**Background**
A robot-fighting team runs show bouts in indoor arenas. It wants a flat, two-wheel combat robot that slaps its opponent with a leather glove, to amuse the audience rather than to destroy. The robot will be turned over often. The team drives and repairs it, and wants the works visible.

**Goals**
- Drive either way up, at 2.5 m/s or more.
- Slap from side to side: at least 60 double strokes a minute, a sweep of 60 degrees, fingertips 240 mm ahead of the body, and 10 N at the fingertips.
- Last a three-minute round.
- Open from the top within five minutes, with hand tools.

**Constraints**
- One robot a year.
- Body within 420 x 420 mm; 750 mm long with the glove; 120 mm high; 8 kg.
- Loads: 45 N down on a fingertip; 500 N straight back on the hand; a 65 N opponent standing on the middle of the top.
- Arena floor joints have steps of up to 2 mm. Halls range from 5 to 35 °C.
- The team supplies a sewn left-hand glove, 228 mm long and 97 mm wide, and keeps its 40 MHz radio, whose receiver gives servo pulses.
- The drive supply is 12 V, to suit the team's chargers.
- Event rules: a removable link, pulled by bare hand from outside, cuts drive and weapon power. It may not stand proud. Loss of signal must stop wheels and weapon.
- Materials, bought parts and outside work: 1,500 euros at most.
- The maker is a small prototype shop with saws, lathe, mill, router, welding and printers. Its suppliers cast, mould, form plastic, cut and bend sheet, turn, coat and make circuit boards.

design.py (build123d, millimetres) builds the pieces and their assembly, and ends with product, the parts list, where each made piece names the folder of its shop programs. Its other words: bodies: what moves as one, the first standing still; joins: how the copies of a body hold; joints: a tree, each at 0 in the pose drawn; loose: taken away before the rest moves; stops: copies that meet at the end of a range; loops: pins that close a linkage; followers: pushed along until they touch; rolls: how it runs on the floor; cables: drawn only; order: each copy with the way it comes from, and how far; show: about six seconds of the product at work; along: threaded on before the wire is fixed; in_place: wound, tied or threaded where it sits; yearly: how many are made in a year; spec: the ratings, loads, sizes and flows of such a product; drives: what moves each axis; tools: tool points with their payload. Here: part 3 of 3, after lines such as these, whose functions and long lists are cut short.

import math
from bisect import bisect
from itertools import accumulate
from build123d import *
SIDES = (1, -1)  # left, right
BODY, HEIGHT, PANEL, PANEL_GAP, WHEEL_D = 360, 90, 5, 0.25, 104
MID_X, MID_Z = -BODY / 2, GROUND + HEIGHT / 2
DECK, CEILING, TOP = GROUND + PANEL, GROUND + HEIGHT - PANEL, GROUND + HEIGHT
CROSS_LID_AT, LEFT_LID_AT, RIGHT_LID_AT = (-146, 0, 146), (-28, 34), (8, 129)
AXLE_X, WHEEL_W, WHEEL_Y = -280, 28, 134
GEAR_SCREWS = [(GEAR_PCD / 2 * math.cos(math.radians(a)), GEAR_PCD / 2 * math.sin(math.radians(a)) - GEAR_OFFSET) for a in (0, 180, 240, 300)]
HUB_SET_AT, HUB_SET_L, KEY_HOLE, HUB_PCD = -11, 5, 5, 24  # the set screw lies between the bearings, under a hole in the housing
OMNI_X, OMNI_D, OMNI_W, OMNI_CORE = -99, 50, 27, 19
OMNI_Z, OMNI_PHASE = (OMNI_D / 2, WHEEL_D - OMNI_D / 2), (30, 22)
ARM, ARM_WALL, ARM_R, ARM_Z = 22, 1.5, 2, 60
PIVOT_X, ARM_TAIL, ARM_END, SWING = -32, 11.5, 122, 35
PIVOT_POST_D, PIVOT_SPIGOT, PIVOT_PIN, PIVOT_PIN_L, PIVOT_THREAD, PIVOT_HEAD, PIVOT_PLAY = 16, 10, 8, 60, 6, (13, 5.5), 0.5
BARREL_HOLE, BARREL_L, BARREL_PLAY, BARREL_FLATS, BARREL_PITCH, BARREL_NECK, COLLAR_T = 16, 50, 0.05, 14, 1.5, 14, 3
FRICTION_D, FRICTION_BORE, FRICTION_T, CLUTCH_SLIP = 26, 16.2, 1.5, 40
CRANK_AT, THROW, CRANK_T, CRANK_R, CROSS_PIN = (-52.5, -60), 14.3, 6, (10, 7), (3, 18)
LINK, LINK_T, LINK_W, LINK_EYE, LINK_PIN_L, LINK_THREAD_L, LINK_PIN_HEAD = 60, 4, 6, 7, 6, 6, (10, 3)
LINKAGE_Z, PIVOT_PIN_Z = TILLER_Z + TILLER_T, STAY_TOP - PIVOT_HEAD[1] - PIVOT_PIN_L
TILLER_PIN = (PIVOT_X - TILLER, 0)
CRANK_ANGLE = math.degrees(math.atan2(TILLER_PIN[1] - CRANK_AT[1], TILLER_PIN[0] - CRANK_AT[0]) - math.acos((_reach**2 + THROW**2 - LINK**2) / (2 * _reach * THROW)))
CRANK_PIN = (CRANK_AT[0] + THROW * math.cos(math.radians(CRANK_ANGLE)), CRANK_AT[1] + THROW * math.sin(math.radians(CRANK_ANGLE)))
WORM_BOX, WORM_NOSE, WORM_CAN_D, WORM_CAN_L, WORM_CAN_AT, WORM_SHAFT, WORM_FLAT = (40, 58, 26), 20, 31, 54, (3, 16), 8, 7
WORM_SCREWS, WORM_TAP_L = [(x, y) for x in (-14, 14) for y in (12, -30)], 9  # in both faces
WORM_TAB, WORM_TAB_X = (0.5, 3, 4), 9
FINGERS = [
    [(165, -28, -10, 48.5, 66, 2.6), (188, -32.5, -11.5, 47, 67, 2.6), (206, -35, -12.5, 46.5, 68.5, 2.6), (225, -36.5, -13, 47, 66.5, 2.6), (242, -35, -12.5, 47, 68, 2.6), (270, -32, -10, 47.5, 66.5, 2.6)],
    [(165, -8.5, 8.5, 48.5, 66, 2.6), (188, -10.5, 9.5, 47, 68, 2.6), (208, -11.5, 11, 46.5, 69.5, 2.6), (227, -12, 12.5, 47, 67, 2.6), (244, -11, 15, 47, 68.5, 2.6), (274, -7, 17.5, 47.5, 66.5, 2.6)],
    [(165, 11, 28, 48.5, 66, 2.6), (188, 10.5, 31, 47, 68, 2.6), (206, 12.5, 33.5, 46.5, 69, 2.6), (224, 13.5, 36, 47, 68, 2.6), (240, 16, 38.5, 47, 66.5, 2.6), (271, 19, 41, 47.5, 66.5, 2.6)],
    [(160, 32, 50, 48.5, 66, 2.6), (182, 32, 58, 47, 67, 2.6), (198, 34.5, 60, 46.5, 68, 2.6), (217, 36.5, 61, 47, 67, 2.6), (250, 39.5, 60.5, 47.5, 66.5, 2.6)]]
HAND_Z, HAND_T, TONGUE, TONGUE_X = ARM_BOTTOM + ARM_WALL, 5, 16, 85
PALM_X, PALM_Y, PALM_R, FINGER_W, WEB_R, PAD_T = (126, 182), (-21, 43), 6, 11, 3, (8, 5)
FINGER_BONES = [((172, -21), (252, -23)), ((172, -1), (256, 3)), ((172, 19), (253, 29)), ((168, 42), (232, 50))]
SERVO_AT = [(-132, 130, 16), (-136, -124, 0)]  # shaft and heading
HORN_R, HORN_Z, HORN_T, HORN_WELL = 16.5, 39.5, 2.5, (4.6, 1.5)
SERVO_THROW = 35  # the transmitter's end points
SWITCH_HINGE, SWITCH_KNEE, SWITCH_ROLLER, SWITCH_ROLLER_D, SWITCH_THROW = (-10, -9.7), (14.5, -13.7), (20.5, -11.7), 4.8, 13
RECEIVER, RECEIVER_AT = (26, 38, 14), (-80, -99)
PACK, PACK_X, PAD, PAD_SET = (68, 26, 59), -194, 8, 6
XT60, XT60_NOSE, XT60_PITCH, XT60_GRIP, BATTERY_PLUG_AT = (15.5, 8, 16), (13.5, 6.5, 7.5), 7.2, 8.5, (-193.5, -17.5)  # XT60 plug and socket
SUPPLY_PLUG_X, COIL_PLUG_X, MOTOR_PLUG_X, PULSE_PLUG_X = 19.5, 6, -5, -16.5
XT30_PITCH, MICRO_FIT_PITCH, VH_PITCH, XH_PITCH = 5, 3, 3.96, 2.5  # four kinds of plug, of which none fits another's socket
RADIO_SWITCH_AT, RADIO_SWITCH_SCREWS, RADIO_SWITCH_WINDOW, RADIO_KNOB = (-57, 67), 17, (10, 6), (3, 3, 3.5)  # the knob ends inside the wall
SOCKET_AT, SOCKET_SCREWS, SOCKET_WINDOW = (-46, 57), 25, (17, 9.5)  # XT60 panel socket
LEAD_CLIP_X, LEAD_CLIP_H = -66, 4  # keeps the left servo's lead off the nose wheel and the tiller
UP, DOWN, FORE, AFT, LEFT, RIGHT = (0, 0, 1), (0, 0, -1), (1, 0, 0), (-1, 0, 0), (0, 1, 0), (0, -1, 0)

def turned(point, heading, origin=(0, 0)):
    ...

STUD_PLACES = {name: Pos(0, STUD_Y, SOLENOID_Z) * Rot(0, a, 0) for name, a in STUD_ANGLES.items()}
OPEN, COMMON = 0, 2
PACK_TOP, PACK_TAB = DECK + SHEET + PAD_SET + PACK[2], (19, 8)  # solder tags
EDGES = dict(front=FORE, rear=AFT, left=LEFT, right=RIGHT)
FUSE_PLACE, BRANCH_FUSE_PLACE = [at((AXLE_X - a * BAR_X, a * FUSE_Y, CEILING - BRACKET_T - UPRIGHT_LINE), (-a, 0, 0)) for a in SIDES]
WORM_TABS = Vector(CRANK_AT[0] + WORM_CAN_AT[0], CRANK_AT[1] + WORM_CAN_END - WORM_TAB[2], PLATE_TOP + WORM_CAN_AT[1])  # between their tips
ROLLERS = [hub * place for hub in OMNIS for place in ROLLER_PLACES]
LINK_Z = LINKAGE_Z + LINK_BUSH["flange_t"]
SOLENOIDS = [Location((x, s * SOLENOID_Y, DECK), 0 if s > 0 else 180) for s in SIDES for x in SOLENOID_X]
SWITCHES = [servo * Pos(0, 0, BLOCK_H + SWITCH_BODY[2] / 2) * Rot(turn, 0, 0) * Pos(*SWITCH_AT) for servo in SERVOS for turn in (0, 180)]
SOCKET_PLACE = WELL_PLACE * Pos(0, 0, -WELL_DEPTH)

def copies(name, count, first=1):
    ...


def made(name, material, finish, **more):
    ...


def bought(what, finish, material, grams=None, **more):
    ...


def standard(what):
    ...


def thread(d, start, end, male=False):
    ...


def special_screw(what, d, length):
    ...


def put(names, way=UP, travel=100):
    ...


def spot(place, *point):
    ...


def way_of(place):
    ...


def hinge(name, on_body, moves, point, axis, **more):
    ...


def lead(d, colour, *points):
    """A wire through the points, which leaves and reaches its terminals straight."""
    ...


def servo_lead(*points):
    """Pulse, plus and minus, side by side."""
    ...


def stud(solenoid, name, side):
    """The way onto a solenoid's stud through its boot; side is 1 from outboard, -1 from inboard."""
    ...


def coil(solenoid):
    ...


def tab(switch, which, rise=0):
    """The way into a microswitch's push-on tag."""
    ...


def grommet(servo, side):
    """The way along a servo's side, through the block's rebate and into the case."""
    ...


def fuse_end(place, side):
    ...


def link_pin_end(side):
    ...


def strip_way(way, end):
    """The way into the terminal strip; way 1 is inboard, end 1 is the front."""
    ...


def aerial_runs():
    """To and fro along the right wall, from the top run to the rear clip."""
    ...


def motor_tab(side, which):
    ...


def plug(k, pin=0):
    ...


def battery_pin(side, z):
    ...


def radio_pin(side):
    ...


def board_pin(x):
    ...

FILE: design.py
POWER, FEED, THIN, CORE = 3, 1.8, 1.4, 1.1  # 14, 18, 22 and 26 AWG
LF, LR, RF, RR = range(4)
TAB_Z, TAB_FRONT, TAB_REAR, TAB_INNER, TAB_OUTER = PACK_TOP + 2.5, PACK_X + PACK_TAB[0], PACK_X - PACK_TAB[0], PACK[1] / 2 - PACK_TAB[1], PACK[1] / 2 + PACK_TAB[1]
CLEAR_PC, ALU, SHEET_ALU, BAR_ALU = ("PC", "clear"), ("aluminium 6063-T6", "aluminium"), ("aluminium 5052-H32", "aluminium"), ("aluminium 6061-T6", "aluminium")
STEEL, BRIGHT_BAR, NYLON = "mild steel S235", "free-cutting steel 11SMnPb30", ("PA12", "black plastic")
GEARMOTOR, WORM_MOTOR = "37 mm DC gear motor 12 V 30:1, 550 rpm, 0.88 N m, 20 A stalled", "5840 DC worm gear motor 12 V 100:1, 80 rpm, 2.4 N m, 6 A stalled"
WHEEL, OMNI, SERVO, SWITCH = f"rubber-tyred wheel {WHEEL_D} x {WHEEL_W}", "omni wheel 50 mm with four rollers", "standard hobby servo 4.8 V 0.3 N m with cross horn", "V3 microswitch 16 A with roller lever"
NOSE, BEARINGS = ("lower", "upper"), ("Wheel bearing", "Bearing")
LEVER_NAMES = [f"{side} {way} switch" for side, ways in (("left", ("reverse", "forward")), ("right", ("forward", "reverse"))) for way in ways]
TAG_NAMES = ["Green tag-1", "Yellow tag-1", *copies("Red tag", 6)]
ROLLER_NAMES = [f"{n} roller {k}" for n in NOSE for k in range(1, 5)]
RAILS = {"front": ("Top front rail-1", "Bottom cross rail-1"), "rear": ("Top rear rail-1", "Bottom cross rail-2"), "left": ("Top left rail-1", "Bottom side rail-1"), "right": ("Top right rail-1", "Bottom side rail-2")}
RAIL_POSTS = {"front": (1, 2), "rear": (4, 3), "left": (3, 1), "right": (2, 4)}
RIVETED = [(rail, f"Corner post-{post}") for edge in EDGES for rail in RAILS[edge] for post in RAIL_POSTS[edge]]
NUT_POSTS = RAIL_POSTS["front"] + RAIL_POSTS["rear"]
LID_NUT_RAILS = [RAILS[edge][0] for edge, holes in zip(EDGES, (CROSS_LID_AT[::2], CROSS_LID_AT, LEFT_LID_AT, RIGHT_LID_AT)) for _ in holes]


def drive_side(k, out):
    back = tuple(-v for v in out)
    return {"group": f"drive {k}", "steps": [
        put(f"Drive bracket-{k}"), put([f"Drive motor-{k}", f"Drive shaft-{k}"], back, 50), put(f"Motor capacitor-{k}", back, 10), put(f"Bearing housing-{k}", out, 40), put(copies("Motor screw", 4, 4 * k - 3), out, 30),
        {"group": f"hub {k}", "steps": [put(f"Hub-{k}"), *[put([f"{name} outer ring-{k}", f"{name} inner ring-{k}"], back, 30) for name in BEARINGS]]}, put(f"@hub {k}", out, 30), put(f"Hub set screw-{k}", UP, 40),
        put([f"Wheel core-{k}", f"Tyre-{k}"], out, 40), put(copies("Wheel screw", 3, 3 * k - 2), out, 40)]}


def servo_unit(k, horn):
    ahead = Vector(turned((1, 0), SERVO_AT[k - 1][2]))
    return {"group": f"servo {k}", "steps": [
        put(f"Servo block-{k}"), put([f"Servo-{k}", horn], ahead, 30), put(f"Horn screw-{k}", UP, 20), put(copies("Lug washer", 2, 2 * k - 1)), put(copies("Lug screw", 2, 2 * k - 1)),
        *[put([f"Microswitch-{n}", f"Switch lever-{n}"]) for n in (2 * k - 1, 2 * k)], put(copies("Switch screw", 4, 4 * k - 3)), put(TAG_NAMES[4 * k - 4:4 * k], -ahead, 15)]}


def slid(names, *moves):
    return {"put": [names] if isinstance(names, str) else names, "path": [list(Vector(move)) for move in moves]}


def rail_steps(k, edge):
    nuts = [f"Lid nut-{n}" for n, rail in enumerate(LID_NUT_RAILS, 1) if rail == RAILS[edge][0]]
    return [{"group": f"{edge} rail", "steps": [put(RAILS[edge][0]), put(nuts, DOWN, 25)]}, put(f"@{edge} rail", EDGES[edge], 30), put(RAILS[edge][1], EDGES[edge], 30), put(copies("Frame rivet", 4, 4 * k + 1), EDGES[edge], 15)]

def wall_steps(k, edge, wall):
    out, inward, lift = EDGES[edge], Vector(EDGES[edge]) * -19, (0, 0, 100)
    steps = [put(wall, out, 140), put(copies("Wall screw", 4, 4 * k + 1), out, 20), *[slid([f"Wall nut-{4 * k + n}", f"Wall nut-{4 * k + n + 2}"], inward, lift) for n in (2, 1)]]
    if edge in ("front", "rear"):
        steps = [put(copies("Packing washer", 2, 2 * k + 1), out, 20), *steps, put(copies("Post screw", 2, 2 * k + 1), out, 20)]
    return steps


product = {
    "name": "Pizza Box combat robot",
    "yearly": 1,
    "pieces": {
        **made("Floor", *CLEAR_PC), **made("Lid", *CLEAR_PC), **made("Art sheet", *CLEAR_PC),
        **made("Front wall", *CLEAR_PC), **made("Rear wall", *CLEAR_PC), **made("Side wall", *CLEAR_PC),
        **made("Top front rail", *ALU), **made("Top rear rail", *ALU), **made("Top left rail", *ALU), **made("Top right rail", *ALU),
        **made("Bottom cross rail", *ALU), **made("Bottom side rail", *ALU), **made("Corner post", *ALU),
        **made("Drive bracket", *ALU), **made("Drive bar", *ALU), **made("Bearing housing", *BAR_ALU), **made("Hub", BRIGHT_BAR, "steel"),
        **made("Axle sleeve", "brass C360", "brass"), **made("Cheek", *CLEAR_PC), **made("Stand foot", *ALU), **made("Left cap", *ALU), **made("Right cap", *ALU),
        **made("Pivot plate", STEEL, "#6b5232 steel"), **made("Pivot post", STEEL, "#6b5232 steel"), **made("Pivot stay", STEEL, "#6e6862 steel"),
        **made("Arm tube", STEEL, "#6e6862 steel"), **made("Barrel", BRIGHT_BAR, "#6e6862 steel"), **made("Tiller", STEEL, "#6e6862 steel"),
        **made("Pivot bush", "phosphor bronze", "bronze"), **made("Link bush", "phosphor bronze", "bronze"),
        **made("Crank", STEEL, "blackened steel"), **made("Link", STEEL, "blackened steel"),
        **made("Crank guard", *NYLON), **made("Guard lid", *NYLON), **made("Link well", *NYLON),
        **made("Hand plate", *BAR_ALU), **made("Hand pad", "foam", "grey foam"), **made("Back pad", "foam", "grey foam"),
        **made("Servo block", "beech", "beech"), **made("Servo spacer", *BAR_ALU),
        **made("Shelf stand", *SHEET_ALU), **made("Shelf strip", *SHEET_ALU), **made("Battery tray", *SHEET_ALU), **made("Battery pad", "foam", "black foam"),
        **made("Arm switch board", "FR4", "green"),
        "Drive motor": bought(GEARMOTOR, "steel", "steel", 290, threads=[thread(3, (x, y, 0), (x, y, -6)) for x, y in GEAR_SCREWS]),
        "Drive shaft": bought(GEARMOTOR, "steel", "steel", 10),
        "Arm motor": bought(WORM_MOTOR, "blackened steel", "steel", 340, threads=[thread(4, (x, y, z), (x, y, z + way * WORM_TAP_L)) for x, y in WORM_SCREWS for z, way in ((0, 1), (WORM_BOX[2], -1))]),
        "Arm motor shaft": bought(WORM_MOTOR, "steel", "steel", 15),
        **{f"{name} {ring} ring": {"bought": f"BEARING {size}"} for name, size in zip(BEARINGS, (6802, 6801)) for ring in ("outer", "inner")},
        "Motor capacitor": bought("ceramic capacitor 100 nF 50 V, axial leads", "#d8a83c plastic", "ceramic", 0.1),
        "Friction washer": bought("clutch friction washer 16.2 x 26 x 1.5", "#4b4038 plastic", "phenolic laminate", 1),
        "Clutch spring": bought("DIN 2093 C 31.5 disc spring 31.5 x 16.3 x 0.8", "blackened steel", "spring steel", flexible=True),
        "Clutch nut": standard(f"ISO4035 M{BARREL_HOLE}x{BARREL_PITCH}"),
        "Cross pin": bought("ISO8752 spring pin 3x18", "blackened steel", "spring steel"),
        "Wheel core": bought(WHEEL, "black plastic", "PP", 50), "Tyre": bought(WHEEL, "#2c2c2e rubber", "rubber", 105),
        "Omni hub": bought(OMNI, "black plastic", "PA6", 12), "Omni roller": bought(OMNI, "#dcdce0 plastic", "acetal (POM)", 5),
        "Glove": bought("sewn leather glove, left hand", "#4a2a2e leather", "leather", 60),
        "Solenoid": bought("changeover solenoid relay 12 V 80 A, coil 1 A with suppression diode, returned to its minus stud", "#b9b184 steel", "steel", 200),
        "Terminal boot": bought("insulating boot for an M5 stud", "#c8323c rubber", "rubber", 2),
        "Servo": bought(SERVO, "black plastic", "ABS", 40), "Black horn": bought(SERVO, "black plastic", "PA6", 2), "White horn": bought(SERVO, "white plastic", "PA6", 2),
        "Microswitch": bought(SWITCH, "black plastic", "PBT-GF30", 7), "Switch lever": bought(SWITCH, "steel", "stainless spring steel 301", 1),
        **{f"{colour} tag": bought("insulated push-on tag 4.8 x 0.5", f"{colour.lower()} plastic", "PVC", 0.6) for colour in ("Green", "Yellow", "Red")},
        "Receiver": bought("radio receiver 40 MHz 4.8 V with failsafe", "black plastic", "ABS", 20),
        "Battery": bought("NiMH battery pack 6 V 2 Ah, five cells in a taped PVC sleeve", "#77797b plastic", "PVC", 220),
        **{name: bought("XT60 plug and socket 60 A", "black plastic", "PA6", 4) for name in ("Battery socket", "Battery plug")},
        "Radio battery": bought("NiMH receiver battery pack 4.8 V 0.8 Ah, four cells and a resettable fuse in a PVC sleeve", "dark grey plastic", "PVC", 52),
        "Radio switch": bought("receiver slide switch 3 A", "black plastic", "ABS", 6, threads=[thread(2, (a * RADIO_SWITCH_SCREWS / 2, 0, 0), (a * RADIO_SWITCH_SCREWS / 2, 0, -7)) for a in SIDES]),
        "Link socket": bought("XT60 panel socket 60 A", "#3c3a32 plastic", "PA6", 9, threads=[thread(3, (a * SOCKET_SCREWS / 2, 0, 0), (a * SOCKET_SCREWS / 2, 0, -5)) for a in SIDES]),
        "Power link": bought("XT60 removable link with moulded finger grip, main switch 60 A", "black plastic", "PA6", 7),
        **{name: bought(f"blade fuse holder with {amps} A fuse", finish, "PA6", 10, threads=[thread(3, (0, 0, 0), (0, 0, 8))]) for name, amps, finish in (("Fuse holder", 30, "white plastic"), ("Branch fuse holder", 7.5, "black plastic"))},
        "Terminal strip": bought("two-way terminal strip 10 A", "white plastic", "PA6", 5),
        **{name: bought("releasable cable tie 4.8 x 300", "black plastic", "PA6", 2, flexible=True) for name in ("Cable tie", "Radio battery tie")},
        "Aerial clip": bought("self-adhesive five-way cable clip 24 x 36", "black plastic", "PA6", 2), "Lead clip": bought("self-adhesive cable clip 13 x 13", "black plastic", "PA6", 1),
        "Frame rivet": bought("ISO15978 countersunk blind rivet 3.2x6", "aluminium", "aluminium", set=True),
        "Shelf rivet": bought("ISO15977 blind rivet 3.2x6", "aluminium", "aluminium", set=True),
        "Lid washer": bought("repair washer 4.3 x 18 x 1.2", "zinc steel", "steel"), "Packing washer": bought("washer 4.3 x 10 x 1.5", "zinc steel", "steel"),
        **{name: special_screw(f"ISO1207 M4x{length} slotted cheese head screw", 4, length) for name, length in (("Lid screw", 12), ("Wall screw", 14), ("Post screw", 12), ("Well screw", 14))},
        "Bar screw": special_screw("ISO2009 M4x8 slotted countersunk screw", 4, 8),
        "Pivot pin": special_screw(f"ISO7379 shoulder screw 8x{PIVOT_PIN_L} M6", 6, 11), "Link pin": special_screw(f"low-head socket shoulder screw 6x{LINK_PIN_L} M5", 5, LINK_THREAD_L),
        **{name: standard("CLINCH M4") for name in ("Lid nut", "Post nut", "Bar nut", "Shelf nut", "Tray nut")},
        **{name: standard("ISO10511 M4") for name in ("Wall nut", "Frame nut", "Foot nut", "Plate nut", "Hand nut", "Solenoid nut", "Well nut")},
        **{name: standard("ISO10511 M3") for name in ("Art nut", "Lug nut")},
        **{name: standard("ISO7380 M4x14") for name in ("Frame screw", "Foot screw", "Solenoid screw", "Hand screw")},
        **{name: standard("ISO7380 M4x16") for name in ("Plate screw", "Arm motor screw")},
        **{name: standard("ISO7380 M4x10") for name in ("Shelf screw", "Tray screw")},
        **{name: standard("TAPPING 2.2x13") for name in ("Lug screw", "Strip screw")},
        **{name: standard(what) for name, what in {
            "Art screw": "ISO7045 M3x12", "Motor screw": "ISO4762 M3x12", "Hub set screw": f"ISO4026 M4x{HUB_SET_L}", "Wheel screw": "ISO4762 M4x16", "Axle bolt": "ISO4017 M5x50", "Axle nut": "ISO7040 M5",
            "Cage screw": "ISO7380 M4x12", "Guard screw": "ISO7380 M4x30", "Horn screw": "TAPPING 2.2x6.5", "Lug washer": "ISO7089 M2.5", "Cuff washer": "ISO7089 M4", "Cuff screw": "TAPPING 3.5x13",
            "Block screw": "TAPPING 3.5x25", "Lug bolt": "ISO4762 M3x40", "Switch screw": "TAPPING 2.9x22", "Standoff": "STANDOFF M3x6",
            "Board screw": "ISO7045 M3x6", "Fuse holder screw": "ISO7045 M3x8", "Radio switch screw": "ISO7045 M2x10", "Socket screw": "ISO7045 M3x8"}.items()},
    },
    "bodies": {
        "frame": ["Floor-1"],
        **{name: [f"{piece}-{k}" for piece in ("Drive shaft", "Bearing inner ring", "Wheel bearing inner ring", "Hub", "Hub set screw", "Wheel core", "Tyre")] + copies("Wheel screw", 3, 3 * k - 2) for k, name in ((1, "left wheel"), (2, "right wheel"))},
        **{f"{name} nose wheel": [f"Omni hub-{k}"] for k, name in enumerate(NOSE, 1)},
        **{name: [f"Omni roller-{k}"] for k, name in enumerate(ROLLER_NAMES, 1)},
        "tiller": ["Barrel-1", "Tiller-1", *copies("Pivot bush", 2), "Link pin-2", *copies("Friction washer", 2), "Clutch spring-1", "Clutch nut-1"],
        "arm": ["Arm tube-1", "Hand plate-1", "Hand pad-1", "Back pad-1", *copies("Hand screw", 2), *copies("Hand nut", 2), "Glove-1", "Cuff washer-1", "Cuff screw-1"],
        "crank": ["Arm motor shaft-1", "Crank-1", "Cross pin-1", "Link pin-1"],
        "link": ["Link-1", *copies("Link bush", 2)],
        "left horn": ["Black horn-1", "Horn screw-1"], "right horn": ["White horn-1", "Horn screw-2"], "power link": ["Power link-1"],
        **{name: [f"Switch lever-{k}"] for k, name in enumerate(LEVER_NAMES, 1)},
    },
    "joins": [
        *[[f"Frame rivet-{k}", piece, "stake"] for k, pair in enumerate(RIVETED, 1) for piece in pair],
        *[[f"Lid nut-{k}", rail, "press"] for k, rail in enumerate(LID_NUT_RAILS, 1)],
        *[[f"Post nut-{k}", f"Corner post-{post}", "press"] for k, post in enumerate(NUT_POSTS, 1)],
        *[[f"Bar nut-{k + 1}", f"Drive bar-{k // 2 + 1}", "press"] for k in range(8)],
        *[[f"{name} {ring}-{k}", f"{seat}-{k}", how] for k in (1, 2) for name in BEARINGS for ring, seat, how in (("outer ring", "Bearing housing", "glue"), ("inner ring", "Hub", "press"))],  # the glue is retaining compound
        ["Pivot post-1", "Pivot plate-1", "weld"],  # a TIG fillet
        ["Clutch nut-1", "Barrel-1", "glue"],  # thread lock, which keeps the setting
        ["Cross pin-1", "Crank-1", "press"], ["Cross pin-1", "Arm motor shaft-1", "press"],
        *[[f"Motor capacitor-{k}", motor, "solder"] for k, motor in enumerate(("Drive motor-1", "Drive motor-2", "Arm motor-1"), 1)],
        *[[tag, f"Microswitch-{k // 2 + 1}", "press"] for k, tag in enumerate(TAG_NAMES)],
        *[[f"{bush}-{k}", seat, "press"] for k in (1, 2) for bush, seat in (("Pivot bush", "Barrel-1"), ("Link bush", "Link-1"))],
        ["Hand pad-1", "Hand plate-1", "glue"], ["Back pad-1", "Hand pad-1", "glue"],
        *[[f"Terminal boot-{k + 1}", f"Solenoid-{k // 3 + 1}", "press"] for k in range(12)],
        *[[f"Shelf rivet-{k + 1}", piece, "stake"] for k in range(4) for piece in ("Shelf stand-1", f"Shelf strip-{k // 2 + 1}")],
        *[[f"{nut}-{k}", sheet, "press"] for k in (1, 2) for nut, sheet in (("Shelf nut", "Shelf stand-1"), ("Tray nut", "Battery tray-1"), ("Standoff", "Battery tray-1"))],
        *[[*pair, "glue"] for pair in (("Receiver-1", "Shelf strip-2"), ("Radio battery-1", "Battery tray-1"), ("Battery socket-1", "Battery-2"))],  # hook-and-loop tape, which parts by hand
        ["Battery pad-1", "Battery tray-1", "glue"], ["Lead clip-1", "Floor-1", "glue"], *[[f"Aerial clip-{k}", "Side wall-2", "glue"] for k in (1, 2)],  # self-adhesive
        *[[f"Cable tie-{k}", piece, "tie"] for k in (1, 2) for piece in ("Battery-1", "Battery-2", "Floor-1")],
        *[["Radio battery tie-1", piece, "tie"] for piece in ("Radio battery-1", "Battery tray-1")],
    ],
    "joints": [
        *[hinge(name, "frame", name, (AXLE_X, s * WHEEL_Y, MID_Z), LEFT) for s, name in zip(SIDES, ("left wheel", "right wheel"))],
        *[hinge(f"{name} nose wheel", "frame", f"{name} nose wheel", (OMNI_X, 0, z), LEFT) for name, z in zip(NOSE, OMNI_Z)],
        *[hinge(name, f"{name.split()[0]} nose wheel", name, spot(place, 0, 0, 0), way_of(place)) for name, place in zip(ROLLER_NAMES, ROLLERS)],
        hinge("crank", "frame", "crank", (*CRANK_AT, LINKAGE_Z - CRANK_T / 2), UP),
        hinge("link", "crank", "link", (*CRANK_PIN, LINK_Z + LINK_T / 2), UP),
        hinge("arm", "frame", "tiller", (PIVOT_X, 0, ARM_Z), UP, range=[-SWING, SWING]),
        hinge("arm clutch", "tiller", "arm", (PIVOT_X, 0, ARM_Z), UP, range=[-CLUTCH_SLIP, CLUTCH_SLIP], holds_by=["Friction washer-1", "Arm tube-1"]),
        # a horn meets a roller at 8 degrees, and holds its switch over from about 25 to the end of its throw, 12 short of where its next arm would meet the idle roller
        *[hinge(f"{name} servo", "frame", f"{name} horn", (x, y, DECK + HORN_Z), UP, range=[-SERVO_THROW, SERVO_THROW]) for name, (x, y, _) in zip(("left", "right"), SERVO_AT)],
        *[hinge(name, "frame", name, spot(place, *SWITCH_HINGE, 0), way_of(place), range=[0, SWITCH_THROW]) for name, place in zip(LEVER_NAMES, SWITCHES)],
        # the link's sprung contacts hold it in; it is pulled to stop the robot, and stays in while it drives
        {"name": "power link", "type": "slide", "on": "frame", "moves": "power link", "at": spot(SOCKET_PLACE, 0, 0, 0), "axis": AFT, "range": [0, 20], "loose": True},
    ],
    "stops": [{"joint": "arm clutch", "at": s * CLUTCH_SLIP, "between": ["Arm tube-1", "Front wall-1"]} for s in SIDES],
    "loops": [{"between": ["link", "tiller"], "at": [*TILLER_PIN, LINK_Z + LINK_T / 2], "axis": UP}],
    "followers": [{"joint": name, "between": [f"Switch lever-{k}", "Black horn-1" if k < 3 else "White horn-1"], "toward": -1} for k, name in enumerate(LEVER_NAMES, 1)],
    "rolls": {"along": FORE, "wheels": [["left wheel", "Tyre-1"], ["right wheel", "Tyre-2"], ["lower nose wheel", *copies("Omni roller", 4)]]},
    "drives": [
        *[{"joint": name, "by": [f"Drive motor-{k}", f"Drive shaft-{k}"], "rated": 0.88, "peak": 2.6, "speed": 3300, "brake": False} for k, name in ((1, "left wheel"), (2, "right wheel"))],
        {"joint": "crank", "by": ["Arm motor-1", "Arm motor shaft-1"], "rated": 2.4, "peak": 6.8, "speed": 480, "brake": False},
        *[{"joint": f"{name} servo", "by": [f"Servo-{k}", horn], "rated": 0.15, "peak": 0.3, "speed": 300, "brake": False} for k, name, horn in ((1, "left", "Black horn-1"), (2, "right", "White horn-1"))],
    ],
    "tools": [{"on": "Glove-1", "at": [FINGERS[1][-1][0], 7, ARM_Z], "payload_kg": 0}],
    # 12 V rail: two 6 V 2 Ah packs in series, through the battery plug (where they are also charged), a 30 A fuse and the removable link, the stop, which cuts the drive and arm motors.
    #   The tyres slip at about 5 A a motor, so it carries 18 A at most in a fight, and 48 A for the instant in which all three motors start. Each motor has 100 nF across its tabs.
    #   Each drive motor, 20 A stalled, hangs on 14 AWG between the common studs of its side's two 80 A solenoids; at rest both lie on minus, which brakes it.
    #   The motors face opposite ways, so the right one's leads are crossed.
    # 12 V branch: a 7.5 A fuse guards the arm switch board and all that is wired in 18 AWG; 8 A at most, with the arm motor stalled and two coils on. The board carries the power light.
    #   The arm motor, 6 A stalled, is switched by the board, behind a 2.6 A resettable fuse.
    #   The board also switches the feed of the solenoid coils, 1 A each: a lead to each way of the terminal strip, each way to one side's two microswitches, each microswitch to one coil.
    # 4.8 V rail: the radio battery, 1.5 A at most, through the slide switch to the receiver, and by three-core leads to both servos; a third lead brings the board its pulse and this rail, and joins the two grounds.
    # Failsafe: without a signal the receiver centres the servos. Without pulses, or with the 4.8 V rail under 4.2, the board stops the arm and drops the coil feed, which brakes both wheels wherever the servos stand.
    # There are no encoders, sensors, holding brakes or fans.
    "cables": [
        lead(POWER, "black", (TAB_FRONT - 2.5, TAB_INNER, TAB_Z), (TAB_REAR + 2.5, -TAB_INNER, TAB_Z)),  # pack to pack
        lead(POWER, "red", (TAB_FRONT - 2.5, -TAB_OUTER, TAB_Z), battery_pin(-1, XT60_GRIP)),  # packs to their socket
        lead(POWER, "black", (TAB_REAR + 2.5, TAB_OUTER, TAB_Z), (-201, 19, 82), (-187, 8, 85.5), (-176, 4, 86), (-168, -5, 85), (-174, -13, 84), battery_pin(1, XT60_GRIP + 4), battery_pin(1, XT60_GRIP)),
        lead(POWER, "red", battery_pin(-1, -XT60[2]), (-224, -21, 83), (-236, -12, 78), (-240, 20, 65), (-256, 48, 64), (-280, 61, 67), (-302, 68, 63), (-317, 74, 62), (-321, 76, 71), *fuse_end(FUSE_PLACE, 1)),  # plug to the fuse
        lead(POWER, "black", *fuse_end(FUSE_PLACE, -1)[::-1], (-332, 22, 74), (-338, 8, 66), (-326, -10, 58), (-310, -22, 57), (-305, -34, 57), *link_pin_end(-1)),  # fuse to the link
        lead(POWER, "red", *link_pin_end(1)[::-1], (-298, -45, 64.5), (-280, -38, 67), (-252, -34, 64), (-236, -38, 55), (-229, -47, 48), *stud(RR, "plus", -1)),  # link to the solenoids
        lead(POWER, "red", *stud(RR, "plus", 1)[::-1], (-226, -82, 51), (-214, -97, 65), (-190, -98, 71), (-168, -91, 63), (-161, -81, 51), *stud(RF, "plus", 1)),
        lead(POWER, "red", *stud(RF, "plus", -1)[::-1], (-156, -42, 49), (-145, -10, 53), (-135, 24, 55), (-114, 38, 53), (-104, 48, 48), *stud(LF, "plus", -1)),
        lead(POWER, "black", *stud(LF, "plus", 1)[::-1], (-103, 82, 49), (-112, 97, 59), (-135, 104, 68), (-158, 98, 68), (-168, 87, 58), (-170, 79, 49), *stud(LR, "plus", 1)),
        lead(POWER, "black", battery_pin(1, -XT60[2]), (-220, -13.5, 83), (-230, -3, 83), (-233, 20, 79), (-228, 38, 70), (-222, 49, 59.5), *stud(LR, "minus", -1)),  # minus to the solenoids
        lead(POWER, "black", *stud(LR, "minus", 1)[::-1], (-219, 81, 62), (-207, 91, 74), (-185, 94, 79), (-164, 90, 73), (-154, 80, 61), *stud(LF, "minus", 1)),
        lead(POWER, "black", *stud(LF, "minus", -1)[::-1], (-151, 42, 59), (-146, 15, 63), (-135, -20, 63), (-117, -38, 60), (-110.5, -48, 58), *stud(RF, "minus", -1)),
        lead(POWER, "black", *stud(RF, "minus", 1)[::-1], (-111, -81, 61), (-122, -92, 72), (-145, -95, 78), (-166, -90, 73), (-176, -80, 61), *stud(RR, "minus", 1)),
        lead(POWER, "black", *stud(LF, "common", 1)[::-1], (-133, 82, 68), (-150, 100, 74), (-190, 106, 75), (-226, 90, 70), (-238, 55, 62), (-241, 25, 58), (-254, 10, 56.5), *motor_tab(1, 1)),  # solenoids to the drive motors
        lead(POWER, "black", *stud(LR, "common", 1)[::-1], (-202, 83, 68), (-218, 94, 64), (-238, 82, 54), (-243, 50, 46), (-242, 25, 42), (-254, 10, 38), *motor_tab(1, -1)),
        lead(POWER, "red", *stud(RF, "common", 1)[::-1], (-133, -82, 68), (-150, -100, 74), (-190, -106, 73), (-222, -100, 62), (-240, -80, 48), (-243, -50, 43), (-242, -25, 41), (-254, -10, 38), *motor_tab(-1, -1)),
        lead(POWER, "black", *stud(RR, "common", 1)[::-1], (-203, -83, 68), (-219, -88, 72), (-233, -72, 69), (-239, -50, 66), (-241, -28, 63), (-254, -10, 57), *motor_tab(-1, 1)),
        lead(POWER, "red", *stud(RR, "plus", 1)[::-1], (-233, -81, 52), (-238, -86, 63), (-240, -80, 76), *fuse_end(BRANCH_FUSE_PLACE, -1)),  # plus to the branch fuse
        lead(FEED, "red", *fuse_end(BRANCH_FUSE_PLACE, 1)[::-1], (-241, -12, 85), (-236, 14, 87), (-222, 30, 88), (-212, 37, 84), *board_pin(SUPPLY_PLUG_X - XT30_PITCH / 2)),  # supply to the board
        lead(FEED, "black", *stud(LR, "minus", -1)[::-1], (-218, 49, 64), (-220, 49, 78), (-218, 44, 85), (-216, 38.5, 82), *board_pin(SUPPLY_PLUG_X + XT30_PITCH / 2)),
        *[lead(FEED, "red", *board_pin(COIL_PLUG_X + s * MICRO_FIT_PITCH / 2)[::-1], (-201 - 1.5 * s, 35, 84), (-207 - 1.5 * s, 24, 89), (-220 - 1.5 * s, 0, 89), (-224 - 1.5 * s, -45, 86.5), (-230 - 1.5 * s, -88, 84), (-239 - s, -107 + 2 * s, 62),
               (-245, -107 + 4 * s, 34), (-244, -107 + 4 * s, 20), *strip_way(s, -1)) for s in SIDES],  # coil feed to both ways of the terminal strip
        lead(FEED, "red", *strip_way(-1, 1)[::-1], (-208, -116, 24), (-207, -136, 40), (-204, -147, 50), *tab(3, COMMON)),  # strip to the right microswitches
        lead(FEED, "red", *tab(3, COMMON)[::-1], (-205, -143, 53), (-209, -124, 53), (-205, -104, 53), *tab(2, COMMON)),
        lead(FEED, "red", *strip_way(1, 1)[::-1], (-209, -106, 24), (-213, -112, 50), (-216, -105, 76), (-218, -75, 88), (-231, -40, 90), (-243, 0, 89), (-236, 80, 82), (-217, 122, 62), (-205, 134, 53), *tab(0, COMMON)),  # strip to the left ones
        lead(FEED, "red", *tab(0, COMMON)[::-1], (-204, 129, 55), (-206, 113, 59), (-197, 98, 61), (-189, 91, 60), *tab(1, COMMON, 3)),
        lead(FEED, "red", *tab(0, OPEN)[::-1], (-200, 120, 57), (-202, 112, 70), (-208, 100, 80), (-211, 88, 77), *coil(LR)),  # microswitches to the coils
        lead(FEED, "red", *tab(1, OPEN)[::-1], (-191, 100, 59), (-186, 99, 68), (-168, 96, 79), (-150, 87, 80), *coil(LF)),
        lead(FEED, "red", *tab(3, OPEN)[::-1], (-202, -134, 57), (-201, -120, 70), (-192, -98, 80), (-186, -87, 75), *coil(RR)),
        lead(FEED, "red", *tab(2, OPEN)[::-1], (-201, -111, 58), (-195, -112, 66), (-170, -109, 72), (-142, -99, 80.5), (-125, -93, 79), (-118, -87, 74), *coil(RF)),
        *[lead(FEED, colour, *board_pin(MOTOR_PLUG_X - a * VH_PITCH / 2)[::-1], (-188 + 2 * a, 34, 84), (-179 + 2 * a, 22, 88), (-160 + a, 0, 87), (-150 + a, -40, 80), (-142 + a, -76, 86), (-124 + a, -94 + a, 87), (-106 + a, -99 + a, 72), (-103 + a, -100 + a, 50), (-93, -105 + a, 39 + a),
               (-76, -116, 40 + a), (-63 + a, -134, 46 + a), (-56 + 4 * a, -152, 51), (WORM_TABS.X + 7 * a, -165, 45), *[WORM_TABS + (a * WORM_TAB_X, y, z) for y, z in ((-8, 3), (0, 0))]) for a, colour in ((1, "black"), (-1, "red"))],  # board to the arm motor
        *servo_lead(*plug(-2)[::-1], (-93, -63, 63), (-110, -42, 73), (-134, -12, 75), (-150, 14, 82), (-166, 31, 87), (-176, 37, 83), *board_pin(PULSE_PLUG_X)),  # receiver to the board
        *servo_lead(*plug(1)[::-1], (-82.5, -62, 54), (-82, -48, 36), (-75, -31, 20), *[(LEAD_CLIP_X, y, DECK + LEAD_CLIP_H) for y in (-14, -5, 5, 14)], (-66, 40, 14.5), (-78, 78, 14), (-100, 104, 15), *grommet(0, -1)),  # receiver to the servos
        *servo_lead(*plug(-1)[::-1], (-87.5, -66, 54), (-88, -65, 45), (-89, -82, 26), (-100, -98, 19), (-118, -104, 17), *grommet(1, 1)),
        lead(THIN, "red", *radio_pin(-1), (-138, -40, 65), (-112, -46, 68), (-80, -48, 69), (-42, -63, 68), (-22, -63, 67), (-15, -63, 67)),  # radio battery to its switch
        lead(THIN, "red", (-15, -51, 67), (-22, -51, 67), (-55, -53, 66), (-73, -59, 67), (-78.5, -67, 63), *plug(2, 1)),  # switch to the receiver
        lead(THIN, "black", *radio_pin(1), (-138, -36, 58), (-112, -42, 63), (-90, -47, 62), (-80.5, -60, 59), *plug(2, -1)),  # radio battery's minus
        lead(1, "black", (RECEIVER_AT[0] + RECEIVER[0] / 2, -110, 57), (-58, -110, 57), (-42, -122, 58), (-35, -150, 63), (-37, -167, 66), *aerial_runs()),  # aerial
    ],
    "order": [
        put("Floor-1"),
        {"group": "frame", "steps": [put(copies("Corner post", 4)), put(copies("Post nut", 2), AFT, 25), put(copies("Post nut", 2, 3), FORE, 25), *[step for k, edge in enumerate(EDGES) for step in rail_steps(k, edge)]]},
        put("@frame"), put(copies("Frame screw", 10), DOWN, 20), *[slid(copies("Frame nut", count, first), (0, 0, 25), Vector(out) * 30) for out, count, first in zip(EDGES.values(), (2, 2, 3, 3), (1, 3, 5, 8))],
        {"group": "rear", "steps": [
            put("Rear wall-1"), put("Link well-1", FORE, 20), put(copies("Well screw", 2), AFT, 20), put(copies("Well nut", 2), FORE, 20), put("Link socket-1", FORE, 20), put(copies("Socket screw", 2), AFT, 30)]},
        {"group": "right", "steps": [put("Side wall-2"), put(copies("Aerial clip", 2), LEFT, 20)]},
        *wall_steps(1, "rear", "@rear"), *wall_steps(2, "left", "Side wall-1"), *wall_steps(3, "right", "@right"),
        {"group": "pivot", "steps": [put("Pivot plate-1"), put("Pivot post-1")]},
        put("@pivot"), put(copies("Plate screw", 4), DOWN, 20), put(copies("Plate nut", 4), UP, 20), put("Lead clip-1"),
        {"group": "arm", "steps": [
            put("Barrel-1"), put("Pivot bush-1", DOWN, 20), put("Pivot bush-2", UP, 20), *[put(name, DOWN, 60) for name in ("Friction washer-1", "Arm tube-1", "Friction washer-2", "Tiller-1", "Clutch spring-1", "Clutch nut-1")]]},
        slid("@arm", (-150, 0, 0), (0, 0, 100)), slid("Pivot stay-1", (-20, 0, 0), (0, 0, 60)), put("Pivot pin-1"),
        {"group": "nose stand", "steps": [
            put("Stand foot-2"), put("Cheek-2", LEFT, 20), put("Right cap-1", RIGHT, 20), put(copies("Axle bolt", 2), RIGHT, 60), put(copies("Axle sleeve", 2), LEFT, 60),
            put(["Omni hub-1", *copies("Omni roller", 4)], LEFT, 60), put(["Omni hub-2", *copies("Omni roller", 4, 5)], LEFT, 60), put("Cheek-1", LEFT, 30), put(["Stand foot-1", "Left cap-1"], LEFT, 30), put(copies("Axle nut", 2), LEFT, 30)]},
        put("@nose stand"), put(copies("Foot screw", 4), DOWN, 20), *[slid(copies("Foot nut", 2, 2 - s), (0, 0, 25), (0, 20 * s, 0), (0, 0, 70)) for s in SIDES],
        {"group": "arm drive", "steps": [put(["Arm motor-1", "Arm motor shaft-1"]), put("Motor capacitor-3", UP, 10), put("Crank-1"), put("Cross pin-1", (*turned((0, 1), CRANK_ANGLE), 0), 25)]},
        put("@arm drive"), put(copies("Arm motor screw", 4), DOWN, 20), put("Crank guard-1"),
        {"group": "link", "steps": [put("Link-1"), put(copies("Link bush", 2), DOWN, 20)]}, put("@link"), put(copies("Link pin", 2)), put("Guard lid-1"), put("Guard screw-1"),
        put(copies("Solenoid", 4)), put(copies("Solenoid screw", 8), DOWN, 20), put(copies("Solenoid nut", 8), UP, 50),
        *[put(f"Terminal boot-{k}", way_of(place), 6) for k, place in enumerate([solenoid * place for solenoid in SOLENOIDS for place in STUD_PLACES.values()], 1)],
        drive_side(1, LEFT), drive_side(2, RIGHT),
        *[{"group": f"bar {k}", "steps": [put(f"Drive bar-{k}"), put(copies("Bar nut", 2, 2 * k - 1), way, 25), *fuse]} for k, (way, fuse) in enumerate((
            (UP, []), (UP, []), (DOWN, [put("Branch fuse holder-1", FORE, 20), put("Fuse holder screw-2", AFT, 25)]), (DOWN, [put("Fuse holder-1", AFT, 20), put("Fuse holder screw-1", FORE, 25)])), 1)],
        {"group": "drive cage", "steps": [put("@drive 1"), put("@drive 2", RIGHT), *[put(f"@bar {k}", side, 40) for k, side in enumerate((FORE, AFT, FORE, AFT), 1)], put(copies("Bar screw", 4), UP, 20)]},
        put("@drive cage"), put(copies("Cage screw", 4), DOWN, 20),
        {"group": "tray", "steps": [put("Battery tray-1"), put(copies("Tray nut", 2)), put(copies("Standoff", 2), RIGHT, 10), put("Arm switch board-1", LEFT, 20), put(copies("Board screw", 2), LEFT, 20), put("Radio battery-1", RIGHT, 20), put("Battery pad-1")]},
        put("@tray"), put(copies("Tray screw", 2), DOWN, 20), put("Battery-1"), put("Battery-2"), {"put": copies("Cable tie", 2), "in_place": "tied"}, {"put": ["Radio battery tie-1"], "in_place": "tied"},
        put(["Battery socket-1", "Battery plug-1"]),
        put(copies("Servo spacer", 2)), servo_unit(1, "Black horn-1"), put("@servo 1"), servo_unit(2, "White horn-1"), put("@servo 2"),
        put(copies("Block screw", 4), DOWN, 30), put(copies("Lug bolt", 2), DOWN, 50), put(copies("Lug nut", 2), UP, 20), put("Terminal strip-1"), put("Strip screw-1"),
        {"group": "shelf", "steps": [put("Shelf stand-1"), put(copies("Shelf nut", 2), UP, 10), put(copies("Shelf strip", 2), LEFT, 40), put(copies("Shelf rivet", 4), UP, 15), put("Receiver-1", DOWN, 20)]},
        put("@shelf"), put(copies("Shelf screw", 2), DOWN, 20),
        {"group": "front", "steps": [put("Front wall-1"), put("Radio switch-1", AFT, 20), put(copies("Radio switch screw", 2), FORE, 20)]},
        *wall_steps(0, "front", "@front"),
        {"group": "hand", "steps": [put("Hand plate-1"), put("Hand pad-1"), put("Back pad-1")]},
        put("@hand", FORE, 60), put(copies("Hand screw", 2), DOWN, 20), put(copies("Hand nut", 2), UP, 30),
        put("Glove-1", FORE, 240), put("Cuff washer-1", DOWN, 20), put("Cuff screw-1", DOWN, 20),
        {"group": "lid", "steps": [put("Lid-1"), put("Art sheet-1"), put(copies("Art screw", 3)), put(copies("Art nut", 3), DOWN, 20)]},
        put("@lid"), put(copies("Lid washer", 10)), put(copies("Lid screw", 10)), put("Power link-1", AFT, 30),
    ],
    "show": [
        {"move": {"left servo": SERVO_THROW, "right servo": -SERVO_THROW}, "seconds": 0.4},
        {"move": {"roll": 300}, "seconds": 1.2},
        {"move": {"left servo": 0, "right servo": 0}, "seconds": 0.3},
        {"move": {"crank": 1080}, "seconds": 2.6, "steady": True},
        {"move": {"left servo": -SERVO_THROW, "right servo": SERVO_THROW}, "seconds": 0.3},
        {"move": {"roll": 0}, "seconds": 1.2},
    ],
    "spec": {
        "grams": 6500, "size": [None, BODY, None], "volts": 12,
        "loads": [
            {"on": "Hand plate-1", "newtons": 45, "way": DOWN, "at": [*FINGER_BONES[1][1], HAND_Z + HAND_T]},  # any more tips the robot onto its nose
            {"on": "Hand plate-1", "newtons": 500, "way": AFT, "at": [PALM_X[1], 9, HAND_Z + HAND_T / 2]},  # a ram on the hand
            {"on": "Lid-1", "newtons": 65, "way": DOWN, "at": [MID_X, 0, TOP]}],  # an opponent of its own weight
    },
}
